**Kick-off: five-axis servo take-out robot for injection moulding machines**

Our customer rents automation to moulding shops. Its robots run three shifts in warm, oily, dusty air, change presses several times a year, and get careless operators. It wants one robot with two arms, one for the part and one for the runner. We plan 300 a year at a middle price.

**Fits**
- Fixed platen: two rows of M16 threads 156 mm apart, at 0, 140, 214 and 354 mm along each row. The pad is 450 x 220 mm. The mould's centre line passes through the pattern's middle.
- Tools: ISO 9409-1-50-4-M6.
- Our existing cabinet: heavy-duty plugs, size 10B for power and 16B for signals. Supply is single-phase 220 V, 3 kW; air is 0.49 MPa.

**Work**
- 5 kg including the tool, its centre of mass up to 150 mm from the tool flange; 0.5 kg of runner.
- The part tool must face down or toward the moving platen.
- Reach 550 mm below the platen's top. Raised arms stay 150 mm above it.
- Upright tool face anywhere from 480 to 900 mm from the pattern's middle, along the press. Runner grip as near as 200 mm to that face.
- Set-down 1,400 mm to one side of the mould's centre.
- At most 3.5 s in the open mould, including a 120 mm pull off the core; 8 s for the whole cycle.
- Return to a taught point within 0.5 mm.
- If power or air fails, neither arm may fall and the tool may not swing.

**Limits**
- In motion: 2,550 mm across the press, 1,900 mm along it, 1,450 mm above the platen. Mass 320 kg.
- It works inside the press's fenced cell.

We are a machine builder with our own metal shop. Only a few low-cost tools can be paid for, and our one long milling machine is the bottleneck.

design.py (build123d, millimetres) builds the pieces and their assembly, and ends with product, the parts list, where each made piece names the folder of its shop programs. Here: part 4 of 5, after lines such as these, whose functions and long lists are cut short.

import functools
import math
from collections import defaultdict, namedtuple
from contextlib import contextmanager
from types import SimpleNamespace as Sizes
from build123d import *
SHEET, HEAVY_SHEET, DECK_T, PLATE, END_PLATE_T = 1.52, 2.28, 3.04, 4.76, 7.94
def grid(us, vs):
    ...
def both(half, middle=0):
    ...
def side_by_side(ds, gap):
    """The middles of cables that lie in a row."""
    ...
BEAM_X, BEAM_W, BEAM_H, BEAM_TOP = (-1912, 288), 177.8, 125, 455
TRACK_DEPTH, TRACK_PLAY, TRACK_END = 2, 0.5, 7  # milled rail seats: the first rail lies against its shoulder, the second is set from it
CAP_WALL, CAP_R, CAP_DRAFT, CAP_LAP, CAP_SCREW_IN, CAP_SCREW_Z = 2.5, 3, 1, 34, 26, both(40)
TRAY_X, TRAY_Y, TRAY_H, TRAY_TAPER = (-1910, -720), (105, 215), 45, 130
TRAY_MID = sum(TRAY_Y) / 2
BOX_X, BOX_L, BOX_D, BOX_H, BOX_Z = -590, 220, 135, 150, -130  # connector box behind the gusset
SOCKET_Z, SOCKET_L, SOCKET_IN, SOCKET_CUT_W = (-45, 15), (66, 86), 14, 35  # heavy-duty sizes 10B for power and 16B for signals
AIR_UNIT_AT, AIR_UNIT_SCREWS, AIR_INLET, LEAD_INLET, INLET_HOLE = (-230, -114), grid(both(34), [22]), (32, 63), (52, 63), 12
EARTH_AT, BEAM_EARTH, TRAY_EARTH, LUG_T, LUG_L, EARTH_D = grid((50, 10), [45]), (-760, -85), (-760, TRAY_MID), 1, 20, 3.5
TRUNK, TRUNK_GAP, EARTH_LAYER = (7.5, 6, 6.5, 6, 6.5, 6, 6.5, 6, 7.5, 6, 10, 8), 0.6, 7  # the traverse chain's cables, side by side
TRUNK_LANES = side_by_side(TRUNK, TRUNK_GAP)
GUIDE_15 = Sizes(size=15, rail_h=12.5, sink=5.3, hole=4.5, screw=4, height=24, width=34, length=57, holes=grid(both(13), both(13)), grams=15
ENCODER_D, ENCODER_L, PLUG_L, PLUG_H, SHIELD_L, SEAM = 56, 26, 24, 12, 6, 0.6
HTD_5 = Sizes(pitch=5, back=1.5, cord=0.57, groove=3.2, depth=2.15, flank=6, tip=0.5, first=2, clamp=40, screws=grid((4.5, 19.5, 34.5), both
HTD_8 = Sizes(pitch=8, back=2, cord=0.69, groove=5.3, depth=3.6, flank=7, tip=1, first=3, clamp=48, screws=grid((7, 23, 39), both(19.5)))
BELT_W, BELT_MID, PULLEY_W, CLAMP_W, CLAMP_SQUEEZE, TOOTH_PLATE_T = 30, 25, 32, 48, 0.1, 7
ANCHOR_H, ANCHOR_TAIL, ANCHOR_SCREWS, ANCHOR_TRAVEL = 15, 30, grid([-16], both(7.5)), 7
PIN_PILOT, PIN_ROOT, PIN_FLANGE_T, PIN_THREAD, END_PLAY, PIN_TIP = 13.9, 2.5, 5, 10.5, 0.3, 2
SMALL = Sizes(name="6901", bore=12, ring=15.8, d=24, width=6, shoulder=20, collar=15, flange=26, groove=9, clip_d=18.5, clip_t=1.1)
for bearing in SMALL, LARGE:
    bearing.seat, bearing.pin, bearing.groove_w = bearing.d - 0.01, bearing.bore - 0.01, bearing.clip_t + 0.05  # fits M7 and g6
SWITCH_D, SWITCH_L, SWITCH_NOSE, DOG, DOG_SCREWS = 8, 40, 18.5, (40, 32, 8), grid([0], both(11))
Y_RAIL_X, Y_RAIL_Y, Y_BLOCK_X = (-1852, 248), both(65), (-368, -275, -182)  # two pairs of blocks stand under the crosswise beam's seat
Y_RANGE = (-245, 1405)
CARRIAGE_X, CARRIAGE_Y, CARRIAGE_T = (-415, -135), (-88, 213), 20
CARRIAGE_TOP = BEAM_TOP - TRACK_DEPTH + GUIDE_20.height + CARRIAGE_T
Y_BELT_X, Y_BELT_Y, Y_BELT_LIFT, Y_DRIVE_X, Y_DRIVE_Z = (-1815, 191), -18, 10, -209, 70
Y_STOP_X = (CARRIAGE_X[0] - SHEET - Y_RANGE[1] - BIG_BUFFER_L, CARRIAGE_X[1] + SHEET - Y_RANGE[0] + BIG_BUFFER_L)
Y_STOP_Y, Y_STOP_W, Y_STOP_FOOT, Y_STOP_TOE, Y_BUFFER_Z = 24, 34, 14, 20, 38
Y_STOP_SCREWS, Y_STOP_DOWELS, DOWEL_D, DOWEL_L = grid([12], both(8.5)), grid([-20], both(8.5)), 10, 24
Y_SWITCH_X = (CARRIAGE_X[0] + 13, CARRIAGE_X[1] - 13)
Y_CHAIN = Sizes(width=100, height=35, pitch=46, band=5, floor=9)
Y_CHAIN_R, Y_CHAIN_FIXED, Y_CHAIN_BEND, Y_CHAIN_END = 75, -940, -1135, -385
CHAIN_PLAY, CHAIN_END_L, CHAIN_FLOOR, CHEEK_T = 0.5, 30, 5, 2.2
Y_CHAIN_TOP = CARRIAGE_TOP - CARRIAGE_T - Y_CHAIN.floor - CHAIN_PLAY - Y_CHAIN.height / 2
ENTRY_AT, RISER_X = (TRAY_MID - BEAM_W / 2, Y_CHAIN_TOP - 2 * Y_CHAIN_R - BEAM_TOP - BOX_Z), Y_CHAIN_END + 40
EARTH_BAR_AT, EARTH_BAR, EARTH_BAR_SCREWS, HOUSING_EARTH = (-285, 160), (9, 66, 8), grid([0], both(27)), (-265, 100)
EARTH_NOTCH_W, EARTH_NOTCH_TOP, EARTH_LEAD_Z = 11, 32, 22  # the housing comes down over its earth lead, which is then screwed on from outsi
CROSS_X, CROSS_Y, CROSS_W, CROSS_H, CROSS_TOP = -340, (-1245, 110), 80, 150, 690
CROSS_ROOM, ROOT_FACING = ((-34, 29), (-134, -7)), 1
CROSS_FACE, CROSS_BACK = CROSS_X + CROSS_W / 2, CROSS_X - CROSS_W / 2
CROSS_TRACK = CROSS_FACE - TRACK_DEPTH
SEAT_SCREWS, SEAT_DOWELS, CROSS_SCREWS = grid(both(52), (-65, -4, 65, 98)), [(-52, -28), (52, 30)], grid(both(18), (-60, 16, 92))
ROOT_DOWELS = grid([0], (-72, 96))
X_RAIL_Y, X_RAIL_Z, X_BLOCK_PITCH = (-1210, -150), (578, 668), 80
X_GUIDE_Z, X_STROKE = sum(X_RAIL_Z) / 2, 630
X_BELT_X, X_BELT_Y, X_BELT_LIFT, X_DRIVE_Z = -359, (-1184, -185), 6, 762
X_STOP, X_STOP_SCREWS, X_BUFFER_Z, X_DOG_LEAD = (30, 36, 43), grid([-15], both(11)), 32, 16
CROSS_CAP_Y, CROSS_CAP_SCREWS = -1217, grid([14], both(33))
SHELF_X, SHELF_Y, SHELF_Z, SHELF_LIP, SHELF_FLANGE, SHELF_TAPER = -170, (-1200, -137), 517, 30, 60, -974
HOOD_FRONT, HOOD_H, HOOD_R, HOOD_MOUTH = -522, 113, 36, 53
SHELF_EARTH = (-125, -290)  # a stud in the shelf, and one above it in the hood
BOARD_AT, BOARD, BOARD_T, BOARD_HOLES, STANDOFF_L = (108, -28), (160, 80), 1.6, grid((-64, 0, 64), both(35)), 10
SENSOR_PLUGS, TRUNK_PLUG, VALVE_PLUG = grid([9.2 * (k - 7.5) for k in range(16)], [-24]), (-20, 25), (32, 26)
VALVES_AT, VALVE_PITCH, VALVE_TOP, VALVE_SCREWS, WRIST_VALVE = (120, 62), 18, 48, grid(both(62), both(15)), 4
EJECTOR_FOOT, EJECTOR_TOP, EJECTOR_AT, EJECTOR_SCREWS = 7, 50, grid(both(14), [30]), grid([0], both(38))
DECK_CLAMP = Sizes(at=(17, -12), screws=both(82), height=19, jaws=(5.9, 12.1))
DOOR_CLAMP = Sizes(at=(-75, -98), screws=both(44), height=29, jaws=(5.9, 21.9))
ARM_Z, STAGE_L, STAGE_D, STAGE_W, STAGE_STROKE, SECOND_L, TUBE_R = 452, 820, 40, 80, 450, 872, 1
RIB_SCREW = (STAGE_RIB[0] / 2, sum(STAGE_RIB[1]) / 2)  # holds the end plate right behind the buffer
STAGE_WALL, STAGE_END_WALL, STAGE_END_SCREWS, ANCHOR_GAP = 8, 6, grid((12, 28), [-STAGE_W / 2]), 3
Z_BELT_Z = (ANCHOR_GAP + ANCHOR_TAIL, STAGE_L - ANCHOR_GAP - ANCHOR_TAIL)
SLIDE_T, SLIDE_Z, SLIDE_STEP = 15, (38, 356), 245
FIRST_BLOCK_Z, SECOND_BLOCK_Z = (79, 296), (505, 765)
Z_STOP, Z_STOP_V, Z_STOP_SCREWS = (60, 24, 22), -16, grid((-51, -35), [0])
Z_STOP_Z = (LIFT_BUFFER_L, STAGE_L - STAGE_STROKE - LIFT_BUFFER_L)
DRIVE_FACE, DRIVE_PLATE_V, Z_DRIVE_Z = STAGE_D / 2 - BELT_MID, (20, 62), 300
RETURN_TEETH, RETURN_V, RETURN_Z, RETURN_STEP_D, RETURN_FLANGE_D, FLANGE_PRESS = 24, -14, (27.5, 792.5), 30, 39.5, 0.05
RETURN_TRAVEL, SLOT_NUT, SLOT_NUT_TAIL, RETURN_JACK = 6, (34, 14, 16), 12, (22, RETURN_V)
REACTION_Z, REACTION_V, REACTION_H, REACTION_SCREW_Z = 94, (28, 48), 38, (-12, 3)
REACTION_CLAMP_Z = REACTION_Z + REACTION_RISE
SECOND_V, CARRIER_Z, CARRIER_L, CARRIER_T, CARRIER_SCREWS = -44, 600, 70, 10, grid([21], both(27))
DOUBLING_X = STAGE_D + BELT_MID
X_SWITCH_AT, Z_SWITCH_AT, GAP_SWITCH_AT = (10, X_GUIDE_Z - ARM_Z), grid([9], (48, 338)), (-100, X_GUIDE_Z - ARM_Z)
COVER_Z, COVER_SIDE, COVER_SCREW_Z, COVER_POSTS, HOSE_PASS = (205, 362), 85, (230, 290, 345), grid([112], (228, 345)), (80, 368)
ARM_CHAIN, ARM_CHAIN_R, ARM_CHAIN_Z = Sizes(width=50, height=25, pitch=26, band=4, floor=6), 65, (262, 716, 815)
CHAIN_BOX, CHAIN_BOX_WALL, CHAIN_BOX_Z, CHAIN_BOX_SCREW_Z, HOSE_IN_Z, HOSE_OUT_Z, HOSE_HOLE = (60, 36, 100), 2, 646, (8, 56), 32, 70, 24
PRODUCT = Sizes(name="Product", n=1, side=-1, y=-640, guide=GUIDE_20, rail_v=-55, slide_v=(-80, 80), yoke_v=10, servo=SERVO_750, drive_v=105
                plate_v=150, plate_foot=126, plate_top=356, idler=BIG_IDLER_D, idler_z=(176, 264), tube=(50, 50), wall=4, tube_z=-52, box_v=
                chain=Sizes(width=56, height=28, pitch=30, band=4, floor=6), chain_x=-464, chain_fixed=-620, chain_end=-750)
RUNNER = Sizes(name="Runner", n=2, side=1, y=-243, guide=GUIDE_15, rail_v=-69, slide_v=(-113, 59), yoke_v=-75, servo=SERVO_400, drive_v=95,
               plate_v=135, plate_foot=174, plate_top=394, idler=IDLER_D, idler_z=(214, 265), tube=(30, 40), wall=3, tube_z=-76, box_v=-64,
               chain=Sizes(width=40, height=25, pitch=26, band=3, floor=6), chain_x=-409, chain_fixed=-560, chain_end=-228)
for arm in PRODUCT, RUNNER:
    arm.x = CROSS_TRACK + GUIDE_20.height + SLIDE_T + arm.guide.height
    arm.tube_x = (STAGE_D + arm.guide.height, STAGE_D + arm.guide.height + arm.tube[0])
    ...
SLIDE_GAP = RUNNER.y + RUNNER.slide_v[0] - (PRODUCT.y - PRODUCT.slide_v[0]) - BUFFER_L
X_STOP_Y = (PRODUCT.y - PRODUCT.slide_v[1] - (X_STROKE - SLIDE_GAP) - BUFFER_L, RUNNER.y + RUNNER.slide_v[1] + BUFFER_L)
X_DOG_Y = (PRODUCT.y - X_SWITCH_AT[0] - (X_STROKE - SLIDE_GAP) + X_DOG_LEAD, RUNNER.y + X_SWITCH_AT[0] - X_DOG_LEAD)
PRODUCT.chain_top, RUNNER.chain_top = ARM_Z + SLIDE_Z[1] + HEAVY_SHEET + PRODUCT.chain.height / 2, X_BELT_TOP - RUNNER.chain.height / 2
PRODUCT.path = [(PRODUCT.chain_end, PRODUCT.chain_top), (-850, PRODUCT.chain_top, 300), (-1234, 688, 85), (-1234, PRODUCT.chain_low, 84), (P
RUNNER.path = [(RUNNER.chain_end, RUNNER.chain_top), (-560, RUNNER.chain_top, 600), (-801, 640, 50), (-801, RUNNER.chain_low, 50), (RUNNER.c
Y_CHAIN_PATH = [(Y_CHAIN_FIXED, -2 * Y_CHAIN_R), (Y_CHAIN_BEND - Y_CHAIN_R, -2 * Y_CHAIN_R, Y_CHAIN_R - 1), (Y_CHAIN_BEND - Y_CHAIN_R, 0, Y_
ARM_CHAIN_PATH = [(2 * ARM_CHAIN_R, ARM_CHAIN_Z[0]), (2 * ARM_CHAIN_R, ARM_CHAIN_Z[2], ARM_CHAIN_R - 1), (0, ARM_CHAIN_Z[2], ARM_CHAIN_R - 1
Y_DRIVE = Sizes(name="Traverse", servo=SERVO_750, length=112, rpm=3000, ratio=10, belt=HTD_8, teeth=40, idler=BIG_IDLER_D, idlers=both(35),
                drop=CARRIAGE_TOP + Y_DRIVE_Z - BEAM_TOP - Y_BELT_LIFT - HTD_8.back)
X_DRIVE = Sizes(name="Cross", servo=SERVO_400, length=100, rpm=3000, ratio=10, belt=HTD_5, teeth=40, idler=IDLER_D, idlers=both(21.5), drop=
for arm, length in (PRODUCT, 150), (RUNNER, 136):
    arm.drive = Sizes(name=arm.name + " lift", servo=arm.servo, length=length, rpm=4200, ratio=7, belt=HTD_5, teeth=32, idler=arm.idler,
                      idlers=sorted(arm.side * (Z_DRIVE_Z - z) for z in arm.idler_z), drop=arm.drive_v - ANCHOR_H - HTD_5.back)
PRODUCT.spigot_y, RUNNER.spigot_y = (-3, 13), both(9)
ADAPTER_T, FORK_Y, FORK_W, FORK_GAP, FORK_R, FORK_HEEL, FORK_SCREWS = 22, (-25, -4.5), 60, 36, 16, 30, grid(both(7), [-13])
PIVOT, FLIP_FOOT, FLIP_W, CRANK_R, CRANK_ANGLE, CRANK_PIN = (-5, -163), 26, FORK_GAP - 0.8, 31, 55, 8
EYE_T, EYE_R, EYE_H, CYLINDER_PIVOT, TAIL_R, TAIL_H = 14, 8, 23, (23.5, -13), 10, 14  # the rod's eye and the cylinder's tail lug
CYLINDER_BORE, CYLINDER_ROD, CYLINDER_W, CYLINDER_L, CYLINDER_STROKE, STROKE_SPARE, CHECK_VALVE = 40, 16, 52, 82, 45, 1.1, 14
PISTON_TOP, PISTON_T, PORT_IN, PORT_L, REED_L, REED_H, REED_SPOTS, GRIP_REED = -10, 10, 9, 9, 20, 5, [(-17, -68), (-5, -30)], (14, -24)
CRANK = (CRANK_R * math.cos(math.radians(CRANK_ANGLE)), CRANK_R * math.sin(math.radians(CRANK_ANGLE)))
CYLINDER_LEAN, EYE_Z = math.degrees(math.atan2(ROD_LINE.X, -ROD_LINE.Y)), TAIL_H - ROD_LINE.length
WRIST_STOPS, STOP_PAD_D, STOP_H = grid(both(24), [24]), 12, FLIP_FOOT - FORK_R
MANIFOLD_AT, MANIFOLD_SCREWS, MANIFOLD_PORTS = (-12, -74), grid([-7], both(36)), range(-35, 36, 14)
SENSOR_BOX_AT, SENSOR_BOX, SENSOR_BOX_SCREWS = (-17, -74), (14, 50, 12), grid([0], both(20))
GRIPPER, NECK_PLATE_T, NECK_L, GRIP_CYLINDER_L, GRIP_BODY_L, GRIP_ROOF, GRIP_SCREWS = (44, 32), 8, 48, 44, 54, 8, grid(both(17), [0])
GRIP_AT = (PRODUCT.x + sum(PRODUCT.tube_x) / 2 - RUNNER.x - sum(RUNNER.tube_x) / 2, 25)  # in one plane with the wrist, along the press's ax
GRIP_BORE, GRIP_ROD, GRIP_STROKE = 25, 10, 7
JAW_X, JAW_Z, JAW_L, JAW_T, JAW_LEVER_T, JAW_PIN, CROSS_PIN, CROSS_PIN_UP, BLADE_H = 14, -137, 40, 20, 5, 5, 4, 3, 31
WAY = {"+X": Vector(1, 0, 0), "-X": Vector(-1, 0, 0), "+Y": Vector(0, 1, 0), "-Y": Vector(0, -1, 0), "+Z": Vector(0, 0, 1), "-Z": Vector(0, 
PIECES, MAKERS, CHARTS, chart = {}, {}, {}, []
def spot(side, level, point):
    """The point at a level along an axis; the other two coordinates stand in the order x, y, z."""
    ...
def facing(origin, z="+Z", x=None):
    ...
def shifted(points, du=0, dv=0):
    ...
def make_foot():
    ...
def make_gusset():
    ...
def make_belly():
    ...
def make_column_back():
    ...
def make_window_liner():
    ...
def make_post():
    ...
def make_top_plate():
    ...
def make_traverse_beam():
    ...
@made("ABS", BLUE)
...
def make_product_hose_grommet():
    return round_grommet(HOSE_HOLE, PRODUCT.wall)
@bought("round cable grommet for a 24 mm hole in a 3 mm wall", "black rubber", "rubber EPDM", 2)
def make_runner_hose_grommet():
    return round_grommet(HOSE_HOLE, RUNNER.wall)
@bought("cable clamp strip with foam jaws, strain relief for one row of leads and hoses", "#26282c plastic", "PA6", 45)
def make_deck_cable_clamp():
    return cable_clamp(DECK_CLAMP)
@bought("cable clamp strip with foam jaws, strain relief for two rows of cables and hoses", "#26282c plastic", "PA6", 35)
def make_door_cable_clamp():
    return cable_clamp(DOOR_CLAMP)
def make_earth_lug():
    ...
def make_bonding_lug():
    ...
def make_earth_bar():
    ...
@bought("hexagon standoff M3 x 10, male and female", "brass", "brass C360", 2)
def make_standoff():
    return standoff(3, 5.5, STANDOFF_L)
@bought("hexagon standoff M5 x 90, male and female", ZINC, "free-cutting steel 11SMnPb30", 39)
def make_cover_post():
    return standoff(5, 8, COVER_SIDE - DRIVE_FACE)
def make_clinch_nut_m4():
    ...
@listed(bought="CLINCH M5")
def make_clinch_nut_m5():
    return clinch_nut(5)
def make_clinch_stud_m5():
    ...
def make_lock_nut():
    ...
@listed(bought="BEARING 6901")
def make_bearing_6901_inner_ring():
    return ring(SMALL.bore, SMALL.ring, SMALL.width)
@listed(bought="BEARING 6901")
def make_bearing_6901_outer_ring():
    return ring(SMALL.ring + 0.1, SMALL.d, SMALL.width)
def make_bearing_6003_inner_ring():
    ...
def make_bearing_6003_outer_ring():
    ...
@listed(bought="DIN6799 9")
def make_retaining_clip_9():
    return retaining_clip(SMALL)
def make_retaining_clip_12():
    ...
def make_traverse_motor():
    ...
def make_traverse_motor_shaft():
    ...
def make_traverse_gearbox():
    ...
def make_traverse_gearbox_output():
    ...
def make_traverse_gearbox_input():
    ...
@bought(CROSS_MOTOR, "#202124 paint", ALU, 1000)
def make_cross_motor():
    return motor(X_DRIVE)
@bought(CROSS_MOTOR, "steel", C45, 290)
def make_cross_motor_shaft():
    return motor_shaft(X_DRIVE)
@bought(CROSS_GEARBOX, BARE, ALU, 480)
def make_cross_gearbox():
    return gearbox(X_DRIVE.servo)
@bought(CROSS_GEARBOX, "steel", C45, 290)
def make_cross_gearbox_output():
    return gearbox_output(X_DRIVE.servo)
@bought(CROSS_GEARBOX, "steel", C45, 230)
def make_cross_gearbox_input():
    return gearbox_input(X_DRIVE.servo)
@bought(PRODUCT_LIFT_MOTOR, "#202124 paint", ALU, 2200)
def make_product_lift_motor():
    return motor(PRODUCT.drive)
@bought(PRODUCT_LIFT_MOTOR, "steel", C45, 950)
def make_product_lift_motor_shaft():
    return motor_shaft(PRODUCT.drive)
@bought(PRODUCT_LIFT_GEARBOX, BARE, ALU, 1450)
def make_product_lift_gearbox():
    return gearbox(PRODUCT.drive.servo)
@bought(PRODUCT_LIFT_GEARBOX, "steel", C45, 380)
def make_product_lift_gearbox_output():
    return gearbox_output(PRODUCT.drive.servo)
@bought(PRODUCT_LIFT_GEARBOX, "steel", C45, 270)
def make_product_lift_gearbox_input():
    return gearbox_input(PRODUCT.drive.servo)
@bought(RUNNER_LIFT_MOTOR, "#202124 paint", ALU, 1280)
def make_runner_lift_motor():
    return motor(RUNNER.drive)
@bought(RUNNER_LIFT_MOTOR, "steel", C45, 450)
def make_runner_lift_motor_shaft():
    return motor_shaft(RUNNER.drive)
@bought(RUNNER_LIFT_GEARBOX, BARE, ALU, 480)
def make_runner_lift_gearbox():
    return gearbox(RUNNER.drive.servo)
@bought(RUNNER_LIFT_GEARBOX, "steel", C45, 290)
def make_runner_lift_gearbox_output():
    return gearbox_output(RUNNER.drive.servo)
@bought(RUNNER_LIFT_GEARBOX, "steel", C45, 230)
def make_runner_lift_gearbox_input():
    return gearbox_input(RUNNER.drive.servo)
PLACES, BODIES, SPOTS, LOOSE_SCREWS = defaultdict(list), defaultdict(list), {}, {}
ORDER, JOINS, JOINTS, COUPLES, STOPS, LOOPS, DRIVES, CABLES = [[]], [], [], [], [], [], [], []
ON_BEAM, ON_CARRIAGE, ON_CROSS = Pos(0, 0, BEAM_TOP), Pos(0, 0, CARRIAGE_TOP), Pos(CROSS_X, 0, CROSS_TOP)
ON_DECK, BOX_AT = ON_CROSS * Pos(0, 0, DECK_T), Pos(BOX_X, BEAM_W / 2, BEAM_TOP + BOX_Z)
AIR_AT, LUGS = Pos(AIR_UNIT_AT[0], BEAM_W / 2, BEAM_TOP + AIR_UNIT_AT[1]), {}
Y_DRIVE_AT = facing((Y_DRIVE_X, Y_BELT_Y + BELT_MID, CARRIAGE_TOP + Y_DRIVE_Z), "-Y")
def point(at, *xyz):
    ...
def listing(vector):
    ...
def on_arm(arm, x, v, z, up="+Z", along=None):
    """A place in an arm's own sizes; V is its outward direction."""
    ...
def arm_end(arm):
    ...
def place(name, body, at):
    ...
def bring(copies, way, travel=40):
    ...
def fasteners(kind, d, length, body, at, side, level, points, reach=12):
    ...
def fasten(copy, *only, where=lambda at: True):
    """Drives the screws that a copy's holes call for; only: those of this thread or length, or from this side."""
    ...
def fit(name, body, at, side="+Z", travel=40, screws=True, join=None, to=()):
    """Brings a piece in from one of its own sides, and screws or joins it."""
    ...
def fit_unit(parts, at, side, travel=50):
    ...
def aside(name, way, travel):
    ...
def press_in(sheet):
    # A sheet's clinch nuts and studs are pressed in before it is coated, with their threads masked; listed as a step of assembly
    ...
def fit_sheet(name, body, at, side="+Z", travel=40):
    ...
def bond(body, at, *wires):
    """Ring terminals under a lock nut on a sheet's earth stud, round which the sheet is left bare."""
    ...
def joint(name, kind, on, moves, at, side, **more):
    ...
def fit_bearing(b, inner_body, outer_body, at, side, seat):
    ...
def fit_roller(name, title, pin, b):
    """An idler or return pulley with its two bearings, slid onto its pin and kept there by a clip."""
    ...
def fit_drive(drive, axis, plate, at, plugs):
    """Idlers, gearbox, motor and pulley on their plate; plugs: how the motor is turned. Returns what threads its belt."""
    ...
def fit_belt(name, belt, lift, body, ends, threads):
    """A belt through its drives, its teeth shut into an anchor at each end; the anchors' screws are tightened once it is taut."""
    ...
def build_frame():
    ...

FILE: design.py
def build_carriage():
    joint("Y", "slide", "frame", "carriage", ON_BEAM * Pos(Y_BLOCK_X[1], 0), "-X", range=Y_RANGE)
    for at in grid(Y_BLOCK_X, Y_RAIL_Y):
        fit("Long guide block 20", "carriage", ON_BEAM * Pos(*at, -TRACK_DEPTH), "+X", 720)
    with aside("carriage", [0, 0, 1], 100):
        plate = fit("Carriage plate", "carriage", ON_CARRIAGE, screws=False)
        JOINS.extend([dowel, plate, "press"] for dowel in fasteners("Dowel", 8, 24, "carriage", ON_CARRIAGE, "+Z", -12, shifted(SEAT_DOWELS, CROSS_X)))
        for x in Y_SWITCH_X:
            fit("Home switch", "carriage", ON_CARRIAGE * facing((x, Y_STOP_Y, -CARRIAGE_T), "-Z"))
        end = ON_CARRIAGE * facing((Y_CHAIN_END - CHAIN_END_L / 2, TRAY_MID, -CARRIAGE_T), "-Z")
        fit("Traverse chain end", "carriage", end)
        fasteners("Screw", 4, 25, "carriage", end, "-Z", -CARRIAGE_T, grid([0], chain_screws(Y_CHAIN)))
        fit("Cable entry frame", "carriage", ON_CARRIAGE * facing((RISER_X, TRAY_MID, 0), "+Z", "+Y"))
        fit("Earth bar", "carriage", ON_CARRIAGE * Pos(*EARTH_BAR_AT))
    fasten(plate)
    fit("Apron", "carriage", ON_CARRIAGE * Pos(0, CARRIAGE_Y[0]), "-Y")
    bracket_at = Pos(Y_DRIVE_X, Y_BELT_Y + BELT_MID, CARRIAGE_TOP)
    with aside("traverse drive", [0, 0, 1], 80):
        bracket = fit("Traverse drive bracket", "carriage", bracket_at, screws=False)
        thread = fit_drive(Y_DRIVE, "Y", bracket, Y_DRIVE_AT, 0)
    fasten(bracket)
    ends = [ON_BEAM * facing((x, Y_BELT_Y, 0), "+Z", along) for x, along in zip(Y_BELT_X, ("+X", "-X"))]
    for at in ends:
        fit("Traverse anchor", "frame", at, travel=20)
    fit_belt("Traverse belt", HTD_8, Y_BELT_LIFT, "frame", ends, [thread])
    for at in ends:
        fit("Jack block", "frame", at)
    for x, along, end, wall in zip(Y_STOP_X, ("+X", "-X"), Y_RANGE[::-1], ("Housing-1", "Housing lid-1")):  # the carriage plate backs these walls
        at = ON_BEAM * facing((x, Y_STOP_Y, 0), "+Z", along)
        JOINS.extend([dowel, "Traverse beam-1", "press"] for dowel in fasteners("Dowel", DOWEL_D, DOWEL_L, "frame", at, "+Z", -9, Y_STOP_DOWELS))
        fit("Traverse stop", "frame", at)
        STOPS.append({"joint": "Y", "at": end, "between": [wall, fit("Traverse buffer", "frame", at * facing((0, 0, Y_BUFFER_Z), "+X"))]})
    with aside("crosswise beam", [0, 0, 1], 200):
        beam = fit("Cross beam", "carriage", ON_CROSS)
        JOINS.extend([dowel, beam, "press"] for dowel in fasteners("Dowel", DOWEL_D, DOWEL_L, "carriage", ON_CROSS, "-Z", ROOT_FACING - CROSS_H + DOWEL_L / 2, ROOT_DOWELS))
        seat = fit("Beam seat", "carriage", ON_CARRIAGE * Pos(CROSS_X, 0), "-Z", screws=False)
        fasten(seat, "-Z")
        for z in X_RAIL_Z:
            fit("Cross rail", "carriage", facing((CROSS_TRACK, X_RAIL_Y[0], z), "+X"))
    fasten(seat)


def cross_drive_at(arm):
    return facing((X_BELT_X - BELT_MID, arm.y + arm.side * arm.yoke_v, X_DRIVE_Z), "+X")


def build_slide(arm):
    body, face = f"{arm.name.lower()} slide", -arm.guide.height
    with aside(body, [0, -1, 0], 1200):
        arm.plate = fit(f"{arm.name} slide plate", body, on_arm(arm, face, 0, 0), screws=False)
        for v, z in grid(arm.block_v, X_RAIL_Z):
            fit("Guide block 20", body, on_arm(arm, CROSS_TRACK - arm.x, v, z - ARM_Z, "+X"), "-Z")
        fasten(arm.plate, "+X")
        for z in FIRST_BLOCK_Z:
            fit(f"Guide block {arm.guide.size}", body, on_arm(arm, 0, arm.rail_v, z, "-X", "+Z"), "-Z")
        fit(f"{arm.name} reaction arm", body, on_arm(arm, 0, 0, REACTION_Z), "+X", screws=False)
        fasten(arm.plate)
        arm.buffers = []
        for z, along in zip(Z_STOP_Z, ("-Z", "+Z")):
            at = on_arm(arm, face, Z_STOP_V, z, "+X", along)
            fit("Lift stop", body, at)
            arm.buffers.append(fit("Lift buffer", body, at * facing((0, 0, Z_STOP[2] / 2), "+X")))
        for at in [X_SWITCH_AT] + [GAP_SWITCH_AT] * (arm is RUNNER):
            fit("Home switch", body, on_arm(arm, face - SLIDE_T, *at, "-X"))
        for at in Z_SWITCH_AT:  # each sees one of the belt's anchors
            fit("Product lift home switch" if arm is PRODUCT else "Home switch", body, on_arm(arm, face, *at, "+X"))
        with aside(f"Z{arm.n} drive", [0, arm.side, 0], 80):
            plate = fit(f"{arm.name} drive plate", body, on_arm(arm, 0, 0, 0), screws=False)
            arm.thread_lift = fit_drive(arm.drive, f"Z{arm.n}", plate, on_arm(arm, DRIVE_FACE, arm.drive_v, Z_DRIVE_Z, "+X", "-Z" if arm.side > 0 else "+Z"), 90 * arm.side)
        fasten(plate)
        at = cross_drive_at(arm)
        fit("Cross drive yoke", body, at, "-Z")
        with aside(f"X{arm.n} drive", [-1, 0, 0], 70):
            plate = fit("Cross motor plate", body, at, screws=False)
            arm.thread_cross = fit_drive(X_DRIVE, f"X{arm.n}", plate, at, -90 if arm is PRODUCT else 0)
        fasten(plate)
        if arm is PRODUCT:
            fit_sheet("Chain bracket", body, on_arm(arm, 0, 0, SLIDE_Z[1]))
            fit("Switch flag", body, on_arm(arm, 0, 0, 0), "-X")
            arm.bumper = fit("Buffer", body, on_arm(arm, face - SLIDE_T / 2, arm.slide_v[0], X_GUIDE_Z - ARM_Z, "-V"))
        else:
            fit_sheet("Chain angle", body, at, "-Y")


def build_crosswise():
    # The slides share their rails: each has its whole range only while the other keeps out of its way, which the controller sees to
    joint("X1", "slide", "carriage", "product slide", Pos(CROSS_TRACK, PRODUCT.y, X_GUIDE_Z), "-Y", range=(-SLIDE_GAP, X_STROKE - SLIDE_GAP))
    joint("X2", "slide", "carriage", "runner slide", Pos(CROSS_TRACK, RUNNER.y, X_GUIDE_Z), "-Y", range=(0, X_STROKE), after={"X1": X_STROKE - SLIDE_GAP})

    def stop(end, along):
        at = facing((CROSS_FACE, X_STOP_Y[end], X_GUIDE_Z), "+X", along)
        fit("Switch dog", "carriage", facing((CROSS_FACE, X_DOG_Y[end], X_GUIDE_Z), "+X"))
        fit("Cross stop", "carriage", at)
        return fit("Buffer", "carriage", at * facing((0, 0, X_BUFFER_Z), "+X"))
    inner = stop(1, "-Y")
    ends = [facing((X_BELT_X, y, CROSS_TOP), "+Z", along) for y, along in zip(X_BELT_Y, ("+Y", "-Y"))]
    fit("Cross anchor", "carriage", ends[1], travel=20)
    fit("Jack block", "carriage", ends[1], travel=15)
    for arm in RUNNER, PRODUCT:
        build_slide(arm)
    outer = stop(0, "+Y")
    for axis, end, *pair in ("X2", 0, RUNNER.plate, inner), ("X2", X_STROKE, RUNNER.plate, PRODUCT.bumper), \
            ("X1", -SLIDE_GAP, PRODUCT.bumper, RUNNER.plate), ("X1", X_STROKE - SLIDE_GAP, PRODUCT.plate, outer):
        STOPS.append({"joint": axis, "at": end, "between": pair})
    fit("Cross anchor", "carriage", ends[0], travel=20)
    fit_belt("Cross belt", HTD_5, X_BELT_LIFT, "carriage", ends, [PRODUCT.thread_cross, RUNNER.thread_cross])


def build_arm(arm):
    name, g, axis, origin = arm.name, arm.guide, f"Z{arm.n}", on_arm(arm, 0, 0, 0)
    slide, first, second = (f"{name.lower()} {what}" for what in ("slide", "first stage", "second stage"))
    joint(axis, "slide", slide, first, on_arm(arm, 0, arm.rail_v, FIRST_BLOCK_Z[0]), "-Z", range=(0, STAGE_STROKE))
    joint(f"{axis} telescope", "slide", first, second, on_arm(arm, STAGE_D, arm.tube_v, SECOND_BLOCK_Z[0]), "-Z", range=(0, STAGE_STROKE))

    def end_plate(z, side):
        at = on_arm(arm, 0, 0, z + WAY[side].Z * END_PLATE_T / 2, "+Z" if arm.side > 0 else "-Z")
        copy = place("Stage end plate", first, at)
        bring([copy], listing(WAY[side]), 20)
        fasteners("Screw", 6, 20, first, origin, side, z + WAY[side].Z * END_PLATE_T, [(x, arm.side * v) for x, v in STAGE_END_SCREWS])
        fasteners("Screw", 8, 25, first, origin, side, z + WAY[side].Z * END_PLATE_T, [(RIB_SCREW[0], arm.side * RIB_SCREW[1])])
        return copy
    with aside(f"{name.lower()} arm", [0, 0, 1], 500):
        fit(f"{name} first stage", first, origin)
        fit(f"{name} rail", first, on_arm(arm, 0, arm.rail_v, 0, "-X", "+Z"))
        titles = [f"{axis} {where} return pulley" for where in ("lower", "upper")]
        pulleys = []
        for title, z, mouth in zip(titles, RETURN_Z, ("-Z", "+Z")):
            at = on_arm(arm, STAGE_D, RETURN_V, z, "+X", "+Z")
            fit("Slot nut", first, on_arm(arm, STAGE_D - STAGE_WALL, RETURN_V, z, "+X", mouth), "+X", 50)
            pulleys.append(fit_roller("Return pulley", title, fit("Return pin", first, at), SMALL))
        # The endless belt is slipped over the flanges while both pins stand at the inner ends of their slots; listed as threaded
        belt = fit("Doubling belt", first, on_arm(arm, DOUBLING_X, RETURN_V, sum(RETURN_Z) / 2, "+X", "+Z"), "threaded")
        fit("Tooth plate", second, on_arm(arm, DOUBLING_X, RETURN_V - DOUBLING_R, CARRIER_Z - CLAMP_MID, "-V", "+Z"), "-Y" if arm.side > 0 else "+Y", 60)
        fit("Belt carrier", second, on_arm(arm, DOUBLING_X, SECOND_V, CARRIER_Z, "+V"), "+X", 60)
        fit(f"{name} rail", first, on_arm(arm, STAGE_D, arm.tube_v, 0, "+X", "+Z"), travel=70)
        for z in SECOND_BLOCK_Z:
            fit(f"Guide block {g.size}", second, on_arm(arm, STAGE_D, arm.tube_v, z, "+X", "+Z"), "+X", 400)
        arm.stage = fit(f"{name} second stage", second, on_arm(arm, sum(arm.tube_x) / 2, arm.tube_v, 0), "+X", 60, screws=False)
        fasten(arm.stage, 2 * g.screw)
        fasten(arm.stage, "-Y" if arm.side > 0 else "+Y")
        head = end_plate(STAGE_L, "+Z")
    foot = end_plate(0, "-Z")
    fit("Tooth plate", slide, on_arm(arm, DOUBLING_X, RETURN_V + DOUBLING_R, REACTION_CLAMP_Z - CLAMP_MID, "+V", "+Z"), "+Y" if arm.side > 0 else "-Y", 60)
    fasten(f"{name} reaction arm-1")
    ends = [on_arm(arm, STAGE_D / 2, 0, z, "+V", along) for z, along in zip(Z_BELT_Z, ("+Z", "-Z"))]
    for at in ends:
        fit("Lift anchor", first, at, travel=20)
    fit_belt(f"{name} lift belt", HTD_5, ANCHOR_H, first, ends, [arm.thread_lift])
    for side, z in ("-Z", -END_PLATE_T), ("+Z", STAGE_L + END_PLATE_T):
        for length, (x, v) in (25, (STAGE_D / 2, ANCHOR_H / 2)), (20, RETURN_JACK):  # jack screws
            fasteners("Screw", 6, length, first, origin, side, z, [(x, arm.side * v)])
    if arm is PRODUCT:
        fit("Belt guard", second, on_arm(arm, arm.tube_x[1], 0, 0), "+X")
    STOPS.extend({"joint": axis, "at": end, "between": pair} for end, *pair in zip((0, STAGE_STROKE), (foot, head), arm.buffers))
    COUPLES.append({"follows": titles[0], "drive": titles[1], "between": pulleys, "belt": belt})
    COUPLES.append({"follows": f"{axis} telescope", "drive": axis, "ratio": 1, "cable": True})
    cord, up, down = DOUBLING_R + HTD_5.cord, [0, 0, 1], [0, 0, -1]
    CABLES.append({"d": 0.6, "finish": "steel", "through": [[body, listing(on_arm(arm, DOUBLING_X, RETURN_V + v, z).position), way] for body, v, z, way in (
        (slide, cord, REACTION_CLAMP_Z, up), (first, cord, RETURN_Z[1], up), (first, 0, RETURN_Z[1] + cord, [0, -arm.side, 0]),
        (first, -cord, RETURN_Z[1], down), (second, -cord, CARRIER_Z, down))]})


def lowered(arm, stroke):
    return {f"Z{arm.n}": stroke, f"Z{arm.n} upper return pulley": arm.side * 360 * stroke / (RETURN_TEETH * HTD_5.pitch)}


def wrist_cylinder_at():
    return arm_end(PRODUCT) * Pos(0, *CYLINDER_PIVOT) * Rot(CYLINDER_LEAN, 0, 0) * Pos(0, 0, -TAIL_H) * Rot(0, 0, 180)


def build_wrist():
    body, top, cylinder_at = "product second stage", arm_end(PRODUCT), wrist_cylinder_at()
    pivot, tail, eye = top * Pos(0, *PIVOT), top * Pos(0, *CYLINDER_PIVOT), cylinder_at * Pos(0, 0, EYE_Z)
    with aside("wrist", [0, 0, -1], 60):
        adapter = fit("Wrist adapter", body, top, screws=False)
        cylinder, rod = fit_unit([("Wrist cylinder", "wrist cylinder"), ("Wrist piston rod", "wrist rod")], cylinder_at, "-Z")
        JOINS.append([*fasteners("Dowel", DOWEL_D, 40, body, tail, "+X", -20, [(0, 0)], 20), adapter, "press"])
        for at in REED_SPOTS:
            fit("Reed switch", "wrist cylinder", cylinder_at * facing((-CYLINDER_W / 2, *at), "-X", "+Z"))
        fit("Rod eye", "wrist rod", eye, "-Z")
        fork = fit("Wrist fork", body, pivot, "-Y")
        fasten(adapter)
        stops = [fit("Stop bolt", body, pivot * facing(spot(side, -FORK_R, at), side)) for side, at in grid(("-Z", "-Y"), WRIST_STOPS)]
        flip = fit("Flip block", "flip", pivot, "-Z", 70)
        for side, out in grid(("-X", "+X"), (FORK_GAP / 2, FORK_GAP / 2 + SMALL.width)):
            fit_bearing(SMALL, "flip", body, pivot * facing(WAY[side] * out, side), "+Z", fork)
        pin = fit("Wrist pin", "flip", pivot * facing((-FORK_W / 2, 0, 0), "+X"), "-Z", 80)
        fit("Retaining clip 9", "flip", pivot * facing((FORK_W / 2 + END_PLAY, 0, 0), "+X"), "-X", 20, join="snap", to=[pin])
        fasteners("Set screw", 5, 12, "flip", pivot, "-Z", -SMALL.pin / 2 - 12, [(0, 0)])
        JOINS.append([*fasteners("Dowel", CRANK_PIN, 32, "flip", pivot, "+X", -16, [CRANK]), flip, "press"])
        plate = fit("Tool plate", "flip", pivot * Pos(0, 0, -FLIP_FOOT), "-Z")
        # Manifold and sensor box sit on the fork's sides, so that all of the wrist lies behind the tool's face when that stands upright
        fit("Tool manifold", body, top * Pos(FORK_W / 2, *MANIFOLD_AT) * Rot(0, 0, 90), "-Y")
        fit("Tool sensor box", body, top * facing((-FORK_W / 2, *SENSOR_BOX_AT), "-X"))
    fasten(PRODUCT.stage)
    joint("wrist", "hinge", body, "flip", pivot, "-X", range=(0, 90))
    joint("wrist cylinder", "hinge", body, "wrist cylinder", tail, "+X")
    joint("wrist rod", "slide", "wrist cylinder", "wrist rod", eye, "-Z")
    LOOPS.append({"between": ["flip", "wrist rod"], "at": listing(eye.position), "axis": [1, 0, 0]})
    STOPS.extend({"joint": "wrist", "at": end, "between": [plate, stop]} for end, stop in zip((0, 90), stops[::2]))
    # 616 N at 0.49 MPa on the crank's least and longest lever; the least is where the tool hangs, and upright it is held with 15.8 N m
    DRIVES.append({"joint": "wrist", "by": [cylinder, rod], "rated": 9.6, "peak": 19, "speed": 180})


def build_gripper():
    body, top = "runner second stage", arm_end(RUNNER) * Pos(*GRIP_AT)
    cylinder_at, cross_pin = top * Pos(0, 0, -NECK_L), top * Pos(0, 0, JAW_Z + CROSS_PIN_UP)
    joint("grip", "slide", body, "gripper rod", cross_pin, "-Z", range=(0, GRIP_STROKE))
    with aside("gripper", [0, 0, -1], 60):
        fit("Gripper adapter", body, arm_end(RUNNER))
        cylinder, rod = fit_unit([("Gripper cylinder", body), ("Gripper piston rod", "gripper rod")], cylinder_at, "-Z")
        fit("Reed switch", body, cylinder_at * facing((GRIP_REED[0], GRIPPER[1] / 2, GRIP_REED[1]), "+Y", "+Z"))
        housing = fit("Gripper body", body, cylinder_at * Pos(0, 0, -GRIP_CYLINDER_L), "-Z")
        with aside("tongue", [0, 0, -1], 60):
            tongue = fit("Gripper tongue", "gripper rod", cross_pin)
            JOINS.append([*fasteners("Dowel", CROSS_PIN, JAW_T - 2, "gripper rod", cross_pin, "+Y", 1 - JAW_T / 2, [(0, 0)]), tongue, "press"])
        for name, x, up, along in zip(("left jaw", "right jaw"), both(JAW_X), ("+Y", "-Y"), ("-X", "+X")):
            at = top * facing((x, 0, JAW_Z), up, along)
            bring([place("Gripper jaw", name, at)], listing((at.position - cross_pin.position).normalized()), 30)
            JOINS.append([*fasteners("Dowel", JAW_PIN, 30, body, at, "+Z", -15, [(0, 0)]), housing, "press"])
            joint(name, "hinge", body, name, at, "+Z")
            LOOPS.append({"between": [name, "gripper rod"], "type": "slot", "at": listing(cross_pin.position), "axis": [0, 1, 0],
                          "along": listing((cross_pin.position - at.position).normalized())})
    fasten(RUNNER.stage)
    STOPS.extend({"joint": "grip", "at": end, "between": [rod, cylinder]} for end in (0, GRIP_STROKE))
    DRIVES.append({"joint": "grip", "by": [cylinder, rod], "rated": 202, "peak": 240, "speed": 50})


def cross_chain_at(arm):
    return facing((arm.chain_x, arm.chain_end, arm.chain_top), "+X")


def arm_chain_at(arm):
    return on_arm(arm, arm.hose_x, arm.inner_v, 0, "+X" if arm.side > 0 else "-X", "+V")


def build_services():
    shelf_at = Pos(CROSS_BACK, 0, SHELF_Z)
    fit_sheet("Chain shelf", "carriage", shelf_at, "-Z")
    bond("carriage", shelf_at * facing((*SHELF_EARTH, HEAVY_SHEET), "+Z", "+Y"), "shelf", "shelf to hood")
    for arm in RUNNER, PRODUCT:
        slide, first, second = (f"{arm.name.lower()} {what}" for what in ("slide", "first stage", "second stage"))
        for z in CHAIN_BOX_Z + HOSE_IN_Z, arm.tube_z + HOSE_OUT_Z:
            fit(f"{arm.name} hose grommet", second, on_arm(arm, arm.tube_x[1], arm.box_v, z, "+X"), travel=15, join="snap", to=[arm.stage])
        for v, z in COVER_POSTS:
            fit("Cover post", slide, on_arm(arm, DRIVE_FACE, v, z, "+X"))
        fit("Chain box", second, on_arm(arm, arm.tube_x[1], arm.box_v, CHAIN_BOX_Z), "+X")
        fit(f"{arm.name} drive cover", slide, on_arm(arm, 0, 0, 0), "+X", 120)
        for name, chain, body, wall, side, at in (
                (f"{arm.name} chain end", arm.chain, "carriage", HEAVY_SHEET, "+Z", facing((arm.chain_x, arm.chain_fixed - CHAIN_END_L / 2, SHELF_Z + HEAVY_SHEET), "+Z", "+Y")),
                ("Arm chain end", ARM_CHAIN, slide, HEAVY_SHEET, "+X", on_arm(arm, arm.hose_x, arm.flange_v, ARM_CHAIN_Z[0] + CHAIN_END_L / 2, "-V", "+Z")),
                ("Arm chain end", ARM_CHAIN, second, CHAIN_BOX_WALL, "+X",
                 on_arm(arm, arm.hose_x, arm.box_v - CHAIN_BOX[1] / 2 + CHAIN_BOX_WALL, ARM_CHAIN_Z[1] + CHAIN_END_L / 2, "+V", "+Z"))):
            fit(name, body, at, side)
            fasteners("Button screw", 4, 8, body, at, "-Z", -wall, grid([0], chain_screws(chain)))
        # Each chain is clipped together in place and to its end bracket; listed as threaded, on the one body that its bend travels with
        fit("Arm chain", first, arm_chain_at(arm), "threaded")
        fit(f"{arm.name} chain keeper", first, on_arm(arm, 0, 0, STAGE_L + END_PLATE_T), "+X", 170)
        fit(f"{arm.name} chain", slide, cross_chain_at(arm), "threaded")
    with aside("hood", [-1, 0, 0], 200):
        side = fit("Hood side", "carriage", shelf_at * Pos(SHELF_X, 0), screws=False)
        press_in(fit("Hood top", "carriage", shelf_at * Pos(SHELF_X, 0), "+X", join="weld", to=[side]))  # TIG corner seam
        bond("carriage", shelf_at * facing((*SHELF_EARTH, HOOD_H - SHEET), "-Z", "-Y"), "hood")
    fasten(side)
    for name, clamp, along in ("Deck cable clamp", DECK_CLAMP, "+Y"), ("Door cable clamp", DOOR_CLAMP, "+Z"):
        fit(name, "carriage", ON_CROSS * facing((-CROSS_W / 2, *clamp.at), "-X", along))
    fit_sheet("Valve deck", "carriage", ON_CROSS)
    fit("Valve bank", "carriage", ON_DECK * Pos(*VALVES_AT))
    for at in EJECTOR_AT:
        fit("Vacuum ejector", "carriage", ON_DECK * Pos(*at))
    for at in shifted(BOARD_HOLES, *BOARD_AT):
        fit("Standoff", "carriage", ON_DECK * Pos(*at))
    fit("Valve board", "carriage", ON_DECK * Pos(*BOARD_AT, STANDOFF_L))
    with aside("housing", [0, 0, 1], 400):
        walls = fit("Housing", "carriage", ON_CARRIAGE, screws=False)
        lid = fit("Housing lid", "carriage", ON_CARRIAGE, "+X", 300, screws=False, join="weld", to=[walls])  # TIG corner seams
        press_in(fit("Housing back", "carriage", ON_CARRIAGE * Pos(0, CARRIAGE_Y[1]), "+Y", join="weld", to=[walls, lid]))
    fasten(walls)
    fasten(lid)
    bond("carriage", ON_CARRIAGE * facing(spot("+Y", CARRIAGE_Y[1] + SHEET, HOUSING_EARTH), "+Y", "-Z"), "housing")
    for x, along in (BEAM_X[0] + CAP_LAP, "-X"), (BEAM_X[1] - CAP_LAP, "+X"):
        fit("Traverse cap", "frame", facing((x, 0, BEAM_TOP - BEAM_H / 2), "+Z", along), "+X", 60)
    fit("Cross cap", "carriage", facing((CROSS_X, CROSS_CAP_Y, CROSS_TOP - CROSS_H / 2), "+Z", "-Y"), "+X", 60)


# ======================================================================== cables and hoses
def lay(d, finish, *legs):
    """A cable along legs of (body, corner, corner, ...), with its corners rounded."""
    corners = [(body, Vector(corner)) for body, *some in legs for corner in some]
    ways = [b - a for (_, a), (_, b) in zip(corners, corners[1:])]
    through = [(*corners[0], ways[0])]
    for k, ((body, at), a, b) in enumerate(zip(corners[1:], ways, ways[1:])):
        turn = math.radians(a.get_angle(b))
        lead = min(3.5 * d * math.tan(turn / 2), a.length * (0.48 if k else 0.95), b.length * (0.48 if k < len(ways) - 2 else 0.95))
        through += [(body, at - a.normalized() * lead, a), (body, at + b.normalized() * lead, b)] if turn > 0.9 else [(body, at, a.normalized() * a.length + b)]
    through.append((*corners[-1], ways[-1]))
    CABLES.append({"d": d, "finish": finish, "through": [[body, listing(at), listing(way.normalized())] for body, at, way in through]})


@functools.cache
def chain_stations(path):
    return stations(list(path), 40)


def lane(at, path, aside_, up=0):
    """A cable's way inside a chain."""
    return [point(at, *tuple(centre + way.rotate(Axis.Z, 90) * up)[:2], aside_) for centre, way in chain_stations(tuple(path))]

def plug(axis, drive, k, way):
    """Where a cable enters a motor's power plug (0) or encoder plug (1), coming from the given way."""
    at = SPOTS[next(entry["by"][0] for entry in DRIVES if entry["joint"] == axis)][1]
    return point(at, 0, *plug_spots(drive)[k]) + WAY[way] * PLUG_L / 2


MOTOR_ROW_X, LINE_ROW_X, MOTOR_ROW_Z = CROSS_BACK - 16.5, CROSS_BACK - 9, [558 + 7.6 * k for k in range(9)]
BOARD_TOP, EARTH = ON_DECK * Pos(*BOARD_AT, STANDOFF_L + BOARD_T), "#9db82e plastic"
# hoses and leads from the deck: those that go down the arm, then those of the slide's switches
PRODUCT.lines, PRODUCT.switches, RUNNER.lines, RUNNER.switches = (6, 6, 4, 4, 4, 4, 3, 3, 3, 3), (3, 3, 3), (4, 4, 3), (3, 3, 3, 3)
PRODUCT.lanes = grid(side_by_side(PRODUCT.lines, 0.7), [4.5]) + shifted(grid(side_by_side(PRODUCT.switches, 0.5), [-4.5]), 18)
RUNNER.lanes = grid(side_by_side(RUNNER.lines + RUNNER.switches, 1.3), [4.5])
LINE_ROW, BUNDLE_R = side_by_side(PRODUCT.lines + PRODUCT.switches + RUNNER.lines + RUNNER.switches, 0.2), 6.5


def trunk(k, *start, up=0):
    """From the connector box through lane k of the traverse chain, to the foot of the riser into the housing."""
    y = TRAY_MID + TRUNK_LANES[k]
    chain = lane(facing((0, y, Y_CHAIN_TOP), "-Y"), Y_CHAIN_PATH, 0, up)
    if len(start) == 1:
        start = [point(BOX_AT, x, BOX_D / 2 + 0.6 * TRUNK_LANES[k], SOCKET_Z[start[0]]) for x in (BOX_L / 2 - SOCKET_IN, 60)]
    straight = [(x, y, chain[0].Z) for x in (BOX_X - 50, BOX_X - 90, TRAY_X[1])]
    return y, ("frame", *start, *straight, *chain[:-1]), ("carriage", chain[-1], (RISER_X - up, y, Y_CHAIN_TOP + up))


def crosswise(arm, x, z, aside_, up):
    """Out of the housing, under the hood and through a slide's chain."""
    chain = lane(cross_chain_at(arm), shifted(arm.path, -arm.chain_end, -arm.chain_top), aside_, up)[::-1]
    return chain[-1], ("carriage", (x, CARRIAGE_Y[0], z), (x, SHELF_Y[1], z - 4), (x, SHELF_Y[1] - 30, z - 4), (chain[0].X, -420, chain[0].Z), chain[0]), (f"{arm.name.lower()} slide", *chain[1:])


def wire_motors():
    for arm, lanes in (PRODUCT, (-11, -20, 0, 9)), (RUNNER, (4, 12, -4, -12)):
        for j, ((axis, drive), k) in enumerate(grid(((f"Z{arm.n}", arm.drive), (f"X{arm.n}", X_DRIVE)), (0, 1))):
            n = 4 * (arm is RUNNER) + j
            (y, *up), z = trunk(n, k), MOTOR_ROW_Z[n]
            mouth, *along = crosswise(arm, MOTOR_ROW_X, z, lanes[j], -4.5)
            end = plug(axis, drive, k, {"X1": "+Z", "Z2": "-Y"}.get(axis, "+Y"))
            last = {"Z1": [(mouth.X, arm.y, mouth.Z), (end.X, arm.y, 799), (end.X, arm.y - 52, 799), end + (0, 20, 0)],
                    "X1": [(mouth.X, arm.y - 20, mouth.Z), (mouth.X, end.Y, 800), (end.X, end.Y, 800)],
                    "Z2": [mouth + (0, 24, 0), (end.X, mouth.Y + 24, end.Z)],
                    "X2": [mouth + (0, 24, 0), (mouth.X, mouth.Y + 24, 750), (end.X, mouth.Y - 20, end.Z)]}[axis]
            lay(TRUNK[n], "black rubber", *up, ("carriage", (RISER_X, y, z), (MOTOR_ROW_X, y, z)), along[0], along[1][:-1], (f"{arm.name.lower()} slide", *last, end))
    for k in 0, 1:
        (y, *up), end = trunk(8 + k, k), plug("Y", Y_DRIVE, k, "-X")
        lay(TRUNK[8 + k], "black rubber", *up, ("carriage", (RISER_X, y, 525), (RISER_X, y, 545), (RISER_X, end.Y, end.Z), end))


def wire_supplies():
    (y, *up), end = trunk(10, 1), point(BOARD_TOP, *TRUNK_PLUG, 0)
    lay(TRUNK[10], "grey rubber", *up, ("carriage", (RISER_X, y, 800), (end.X, end.Y, 800), end))

    def inlet(y, z):
        """From the air unit into the box."""
        return [point(AIR_AT, x, y, 0) for x in (-25, -70)] + [point(BOX_AT, BOX_L / 2 + x, y, z) for x in (60, 20, -15)]
    (y, *up), end = trunk(11, *inlet(*AIR_INLET), point(BOX_AT, 65, *AIR_INLET)), point(ON_DECK, VALVES_AT[0] - 68, VALVES_AT[1] + 18, 12)
    lay(TRUNK[11], "blue plastic", *up, ("carriage", (RISER_X, y, end.Z), (RISER_X, end.Y, end.Z), end))
    lay(5, "grey rubber", ("frame", *inlet(*LEAD_INLET), *[point(BOX_AT, x, LEAD_INLET[0], z) for x, z in ((62, LEAD_INLET[1]), (62, SOCKET_Z[1] + 9), (BOX_L / 2 - SOCKET_IN, SOCKET_Z[1] + 9))]))


def wire_earth():
    def lug(wire, out=0):
        return point(LUGS[wire], LUG_L + out, 0, 3)

    def bar(way, z=CARRIAGE_TOP + EARTH_BAR[2]):
        return Vector(EARTH_BAR_AT[0], EARTH_BAR_AT[1] + 11 * (way - 1.5), z)
    lay(EARTH_D, EARTH, ("frame", *[point(BOX_AT, x, y, SOCKET_Z[0] - 10) for x, y in ((BOX_L / 2 - SOCKET_IN, 42), (EARTH_AT[0][0], 42), (EARTH_AT[0][0], HEAVY_SHEET + 3))], lug("supply")))
    lay(EARTH_D, EARTH, ("frame", lug("beam"), lug("beam", lug("beam").Z - lug("tray").Z), lug("tray")))
    turn, behind, low, high = lug("trunk", 51), CARRIAGE_Y[1] - 4.5, 532, MOTOR_ROW_Z[8]
    y, *up = trunk(5, lug("trunk"), turn, (turn.X, TRAY_MID + TRUNK_LANES[5], turn.Z), up=EARTH_LAYER)
    lay(EARTH_D, EARTH, *up, ("carriage", (RISER_X - EARTH_LAYER, y, low), (RISER_X - EARTH_LAYER, behind, low), (bar(3).X, behind, low), bar(3, low), bar(3)))
    rise, outside = bar(2, CARRIAGE_TOP + EARTH_LEAD_Z), lug("housing")
    lay(EARTH_D, EARTH, ("carriage", bar(2), rise, *[(outside.X, y, rise.Z) for y in (rise.Y + 25, outside.Y + 6)], lug("housing", 12), outside))
    lay(EARTH_D, EARTH, ("carriage", bar(0), bar(0, high), *[(MOTOR_ROW_X, y, high) for y in (bar(0).Y, CARRIAGE_Y[0], SHELF_Y[1])], lug("shelf", 30), lug("shelf")))
    lay(EARTH_D, EARTH, ("carriage", lug("shelf to hood"), lug("shelf to hood", 30), lug("hood", 30), lug("hood")))


def valve(k, y):
    return point(ON_DECK, VALVES_AT[0] + VALVE_PITCH * (k - 2.5), VALVES_AT[1] + y, VALVE_TOP)


def ejector(k, y):
    return point(ON_DECK, EJECTOR_AT[k][0], EJECTOR_AT[k][1] + y, EJECTOR_TOP)


def sensor_plug(k):
    return point(BOARD_TOP, *SENSOR_PLUGS[k], 0)


def wire_deck():
    def hop(d, finish, a, b, z):
        lay(d, finish, ("carriage", a, (a.X, a.Y, z), (b.X, b.Y, z), b))
    hop(6, "grey rubber", point(BOARD_TOP, *VALVE_PLUG, 0), valve(5, -30), 768)
    for k, x in enumerate(Y_SWITCH_X):
        hop(6, "blue plastic", valve(k, -28), ejector(1 - k, 24), 768 + 8 * k)
        hop(6, "blue plastic", valve(k, -14), ejector(1 - k, -12), 786 + 6 * k)  # blow-off
        hop(3, "black rubber", sensor_plug(k), ejector(k, -24), 758)
        hop(3, "black rubber", sensor_plug(14 + k), point(ON_CARRIAGE, x, Y_STOP_Y, SWITCH_L - SWITCH_NOSE - CARRIAGE_T), 790)


def outward(arm, start, k):
    """Line k from the deck through a slide's chain, and over the slide to its front. Also gives its place in the round bundle."""
    n = k + len(PRODUCT.lanes) * (arm is RUNNER)
    y, z = DECK_CLAMP.at[0] - 1.9 * LINE_ROW[n], CROSS_TOP + DOOR_CLAMP.at[1] + LINE_ROW[n]
    mouth, *along = crosswise(arm, LINE_ROW_X, z, *arm.lanes[k])
    inner = arm is PRODUCT and k >= len(arm.lines)
    ring_ = Vector(2, 0).rotate(Axis.Z, 120 * k) if inner else Vector(BUNDLE_R, 0).rotate(Axis.Z, -7.7 * arm.lanes[k][0])
    v, high = HOSE_PASS[0] + ring_.X, HOSE_PASS[1] + ring_.Y
    over, down = on_arm(arm, -60, v, high).position, on_arm(arm, DOUBLING_X + ring_.Y, v, high).position
    rise = [(mouth.X, over.Y, mouth.Z)] if arm is PRODUCT else [mouth + (0, 34, 0), (mouth.X, mouth.Y + 34, 760), (over.X - 40, over.Y, over.Z)]
    return ring_, [("carriage", start, (start.X, start.Y, 780), (LINE_ROW_X, y, 780), (LINE_ROW_X, y, z)), *along, (f"{arm.name.lower()} slide", *rise, over, down)]


def down_the_arm(arm, k, finish, start, *tail, onto=None):
    """On through the arm's chain and second stage; tail: its last corners, from the stage's lower end; onto: the body that it ends on."""
    (ring_, legs), name = outward(arm, start, k), arm.name.lower()
    chain = lane(arm_chain_at(arm), ARM_CHAIN_PATH, arm.side * (k // 2 * 8 - 16), 4 - 8 * (k % 2))
    foot, v, x = chain[0] - (0, 0, 34 + ring_.Y), arm.box_v + ring_.X, sum(arm.tube_x) / 2 + (5 + ring_.Y if arm is PRODUCT else -2)
    inside = [on_arm(arm, x, v, z + ring_.Y).position for z in (CHAIN_BOX_Z + HOSE_IN_Z, arm.tube_z + HOSE_OUT_Z)]
    ends = [point(arm_end(arm), *corner) for corner in tail]
    lay(arm.lines[k], finish, *legs, (f"{name} slide", (legs[-1][-1].X, foot.Y, foot.Z), foot, chain[0]), (f"{name} first stage", *[c for c in chain[:-1] if c.Z > chain[-1].Z - 20]),
        (f"{name} second stage", chain[-1], (chain[-1].X, inside[0].Y, inside[0].Z), *inside, (ends[0].X, inside[1].Y, inside[1].Z), *ends[:-1]), (onto or f"{name} second stage", ends[-1]))


def wire_arms():
    for k, port in enumerate(MANIFOLD_PORTS[1:5]):
        z, start = MANIFOLD_AT[1] + port, ejector(k, 10 * k) if k < 2 else valve(k, 7 * k - 30)
        down_the_arm(PRODUCT, k, "#3d78b4 plastic" if k < 2 else "#b5382e plastic", start, (48 + 6 * k, -32, 50), (48 + 6 * k, -32, -10),
                     (66, MANIFOLD_AT[0] - 3 + 6 * k, z), (FORK_W / 2 + 22, MANIFOLD_AT[0] + 6, z))
    cylinder = arm_end(PRODUCT).inverse() * wrist_cylinder_at()
    for k in 0, 1:
        x, y, z = point(cylinder, CYLINDER_W / 2 + CHECK_VALVE, 0, (-PORT_IN, PORT_IN - CYLINDER_L)[k])
        down_the_arm(PRODUCT, 4 + k, "black plastic", valve(WRIST_VALVE, 7 * k), (41, 41, 26 + 5 * k), (x - 11 - 5 * k, 41, 26 + 5 * k), (x - 11 - 5 * k, y, z), (x, y, z), onto="wrist cylinder")
        x, y, z = point(cylinder, -(CYLINDER_W + REED_H) / 2, REED_SPOTS[k][0], REED_SPOTS[k][1] + REED_L)
        down_the_arm(PRODUCT, 6 + k, "black rubber", sensor_plug(2 + k), (41, y, z + 10), (x, y, z + 10), (x, y, z), onto="wrist cylinder")
        x, y, z = -FORK_W / 2 - 8, SENSOR_BOX_AT[0] + both(2)[k], SENSOR_BOX_AT[1] + SENSOR_BOX[1] / 2
        down_the_arm(PRODUCT, 8 + k, "black rubber", sensor_plug(4 + k), (41, 36 - 4 * k, 20), (x, 36 - 4 * k, 20), (x, y, 20), (x, y, z))
        x, z = GRIP_AT[0] + GRIPPER[0] / 2 + PORT_L, -NECK_L - (PORT_IN, GRIP_CYLINDER_L - PORT_IN)[k]
        down_the_arm(RUNNER, k, "#dfe3e6 plastic", valve(5, 18 + 7 * k), (x + 10 + 5 * k, GRIP_AT[1], z), (x, GRIP_AT[1], z))
    x, y, z = GRIP_AT[0] + GRIP_REED[0], GRIP_AT[1] + (GRIPPER[1] + REED_H) / 2, GRIP_REED[1] + REED_L - NECK_L
    down_the_arm(RUNNER, 2, "black rubber", sensor_plug(6), (x + 19, y, z + 24), (x, y, z + 24), (x, y, z))


def wire_slides():
    for arm, first_plug in (PRODUCT, 7), (RUNNER, 10):
        front, back = SWITCH_L - SWITCH_NOSE - SLIDE_T - arm.guide.height, SWITCH_NOSE - GUIDE_15.height - SWITCH_L
        face, under, edge, gap, high, (home, limit) = 3 - arm.guide.height, SLIDE_Z[0] - 6, SLIDE_Z[1] + 3, arm.plate_foot - 6, HOSE_PASS[1], Z_SWITCH_AT
        tails = [[(DOUBLING_X, 60, gap), (front + 13, 60, gap), (front + 13, X_SWITCH_AT[0], gap), (front + 13, *X_SWITCH_AT), (front, *X_SWITCH_AT)],
                 [(DOUBLING_X, 54, gap), (face, 54, gap), (face, 54, under), (back - 14, 54, under), (back - 14, *home), (back, *home)],
                 [(back - 24, limit[0], high), (back - 24, *limit), (back, *limit)],
                 [(face - 10, 20, edge), (face - 10, GAP_SWITCH_AT[0], edge), (front + 13, GAP_SWITCH_AT[0], edge), (front + 13, *GAP_SWITCH_AT), (front, *GAP_SWITCH_AT)]]
        for j, (d, tail) in enumerate(zip(arm.switches, tails)):
            *legs, last = outward(arm, sensor_plug(first_plug + j), len(arm.lines) + j)[1]
            lay(d, "black rubber", *legs, (*(last if j < 2 else last[:-2]), *[on_arm(arm, *corner).position for corner in tail]))


def list_threads():
    for name, entry in PIECES.items():
        threads = [{"male": b.kind == "stud", "d": b.d, "pitch": b.pitch, "from": listing(b.at), "to": listing(b.at - b.out * b.depth)} for b in CHARTS.get(name, ()) if b.pitch]
        if threads and "bought" in entry:
            entry["threads"] = threads


if __name__ == "__main__":
    build_frame()
    build_carriage()
    build_crosswise()
    build_arm(RUNNER)
    build_arm(PRODUCT)
    build_wrist()
    build_gripper()
    build_services()
    wire_motors()
    wire_supplies()
    wire_earth()
    wire_deck()
    wire_arms()
    wire_slides()
    list_threads()
    assembly = Compound(children=[
        PLACES["Foot"][0] * make_foot(),  # Foot-1
        *[at * make_gusset() for at in PLACES["Gusset"]],  # Gusset
        PLACES["Belly"][0] * make_belly(),  # Belly-1
        PLACES["Column back"][0] * make_column_back(),  # Column back-1
        PLACES["Window liner"][0] * make_window_liner(),  # Window liner-1
        *[at * make_post() for at in PLACES["Post"]],  # Post
        PLACES["Top plate"][0] * make_top_plate(),  # Top plate-1
        PLACES["Traverse beam"][0] * make_traverse_beam(),  # Traverse beam-1
        *[at * make_traverse_rail() for at in PLACES["Traverse rail"]],  # Traverse rail
        PLACES["Connector box"][0] * make_connector_box(),  # Connector box-1
        *[at * make_clinch_nut_m4() for at in PLACES["Clinch nut m4"]],  # Clinch nut m4
        *[at * make_cable_entry_frame() for at in PLACES["Cable entry frame"]],  # Cable entry frame
        *[at * make_earth_lug() for at in PLACES["Earth lug"]],  # Earth lug
        *[at * make_inlet_grommet() for at in PLACES["Inlet grommet"]],  # Inlet grommet
        PLACES["Power socket"][0] * make_power_socket(),  # Power socket-1
        PLACES["Cabinet socket"][0] * make_cabinet_socket(),  # Cabinet socket-1
        PLACES["Connector box lid"][0] * make_connector_box_lid(),  # Connector box lid-1
        *[at * make_box_gasket() for at in PLACES["Box gasket"]],  # Box gasket
        *[at * make_tray_hanger() for at in PLACES["Tray hanger"]],  # Tray hanger
        PLACES["Traverse tray"][0] * make_traverse_tray(),  # Traverse tray-1
        *[at * make_clinch_stud_m5() for at in PLACES["Clinch stud m5"]],  # Clinch stud m5
        *[at * make_lock_nut() for at in PLACES["Lock nut"]],  # Lock nut
        *[at * make_bonding_lug() for at in PLACES["Bonding lug"]],  # Bonding lug
        PLACES["Traverse chain"][0] * make_traverse_chain(),  # Traverse chain-1
        PLACES["Air unit"][0] * make_air_unit(),  # Air unit-1
        *[at * make_traverse_switch_dog() for at in PLACES["Traverse switch dog"]],  # Traverse switch dog
        *[at * make_long_guide_block_20() for at in PLACES["Long guide block 20"]],  # Long guide block 20
        PLACES["Carriage plate"][0] * make_carriage_plate(),  # Carriage plate-1
        *[at * make_home_switch() for at in PLACES["Home switch"]],  # Home switch
        PLACES["Traverse chain end"][0] * make_traverse_chain_end(),  # Traverse chain end-1
        PLACES["Earth bar"][0] * make_earth_bar(),  # Earth bar-1
        PLACES["Apron"][0] * make_apron(),  # Apron-1
        PLACES["Traverse drive bracket"][0] * make_traverse_drive_bracket(),  # Traverse drive bracket-1
        *[at * make_traverse_idler_pin() for at in PLACES["Traverse idler pin"]],  # Traverse idler pin
        PLACES["Traverse gearbox"][0] * make_traverse_gearbox(),  # Traverse gearbox-1
        PLACES["Traverse gearbox output"][0] * make_traverse_gearbox_output(),  # Traverse gearbox output-1
        PLACES["Traverse gearbox input"][0] * make_traverse_gearbox_input(),  # Traverse gearbox input-1
        PLACES["Traverse motor"][0] * make_traverse_motor(),  # Traverse motor-1
        PLACES["Traverse motor shaft"][0] * make_traverse_motor_shaft(),  # Traverse motor shaft-1
        PLACES["Traverse pulley"][0] * make_traverse_pulley(),  # Traverse pulley-1
        *[at * make_large_end_disc() for at in PLACES["Large end disc"]],  # Large end disc
        *[at * make_traverse_idler() for at in PLACES["Traverse idler"]],  # Traverse idler
        *[at * make_bearing_6003_inner_ring() for at in PLACES["Bearing 6003 inner ring"]],  # Bearing 6003 inner ring
        *[at * make_bearing_6003_outer_ring() for at in PLACES["Bearing 6003 outer ring"]],  # Bearing 6003 outer ring
        *[at * make_retaining_clip_12() for at in PLACES["Retaining clip 12"]],  # Retaining clip 12
        *[at * make_traverse_anchor() for at in PLACES["Traverse anchor"]],  # Traverse anchor
        PLACES["Traverse belt"][0] * make_traverse_belt(),  # Traverse belt-1
        PLACES["Traverse belt bight"][0] * make_traverse_belt_bight(),  # Traverse belt bight-1
        *[at * make_traverse_clamp_plate() for at in PLACES["Traverse clamp plate"]],  # Traverse clamp plate
        *[at * make_jack_block() for at in PLACES["Jack block"]],  # Jack block
        *[at * make_traverse_stop() for at in PLACES["Traverse stop"]],  # Traverse stop
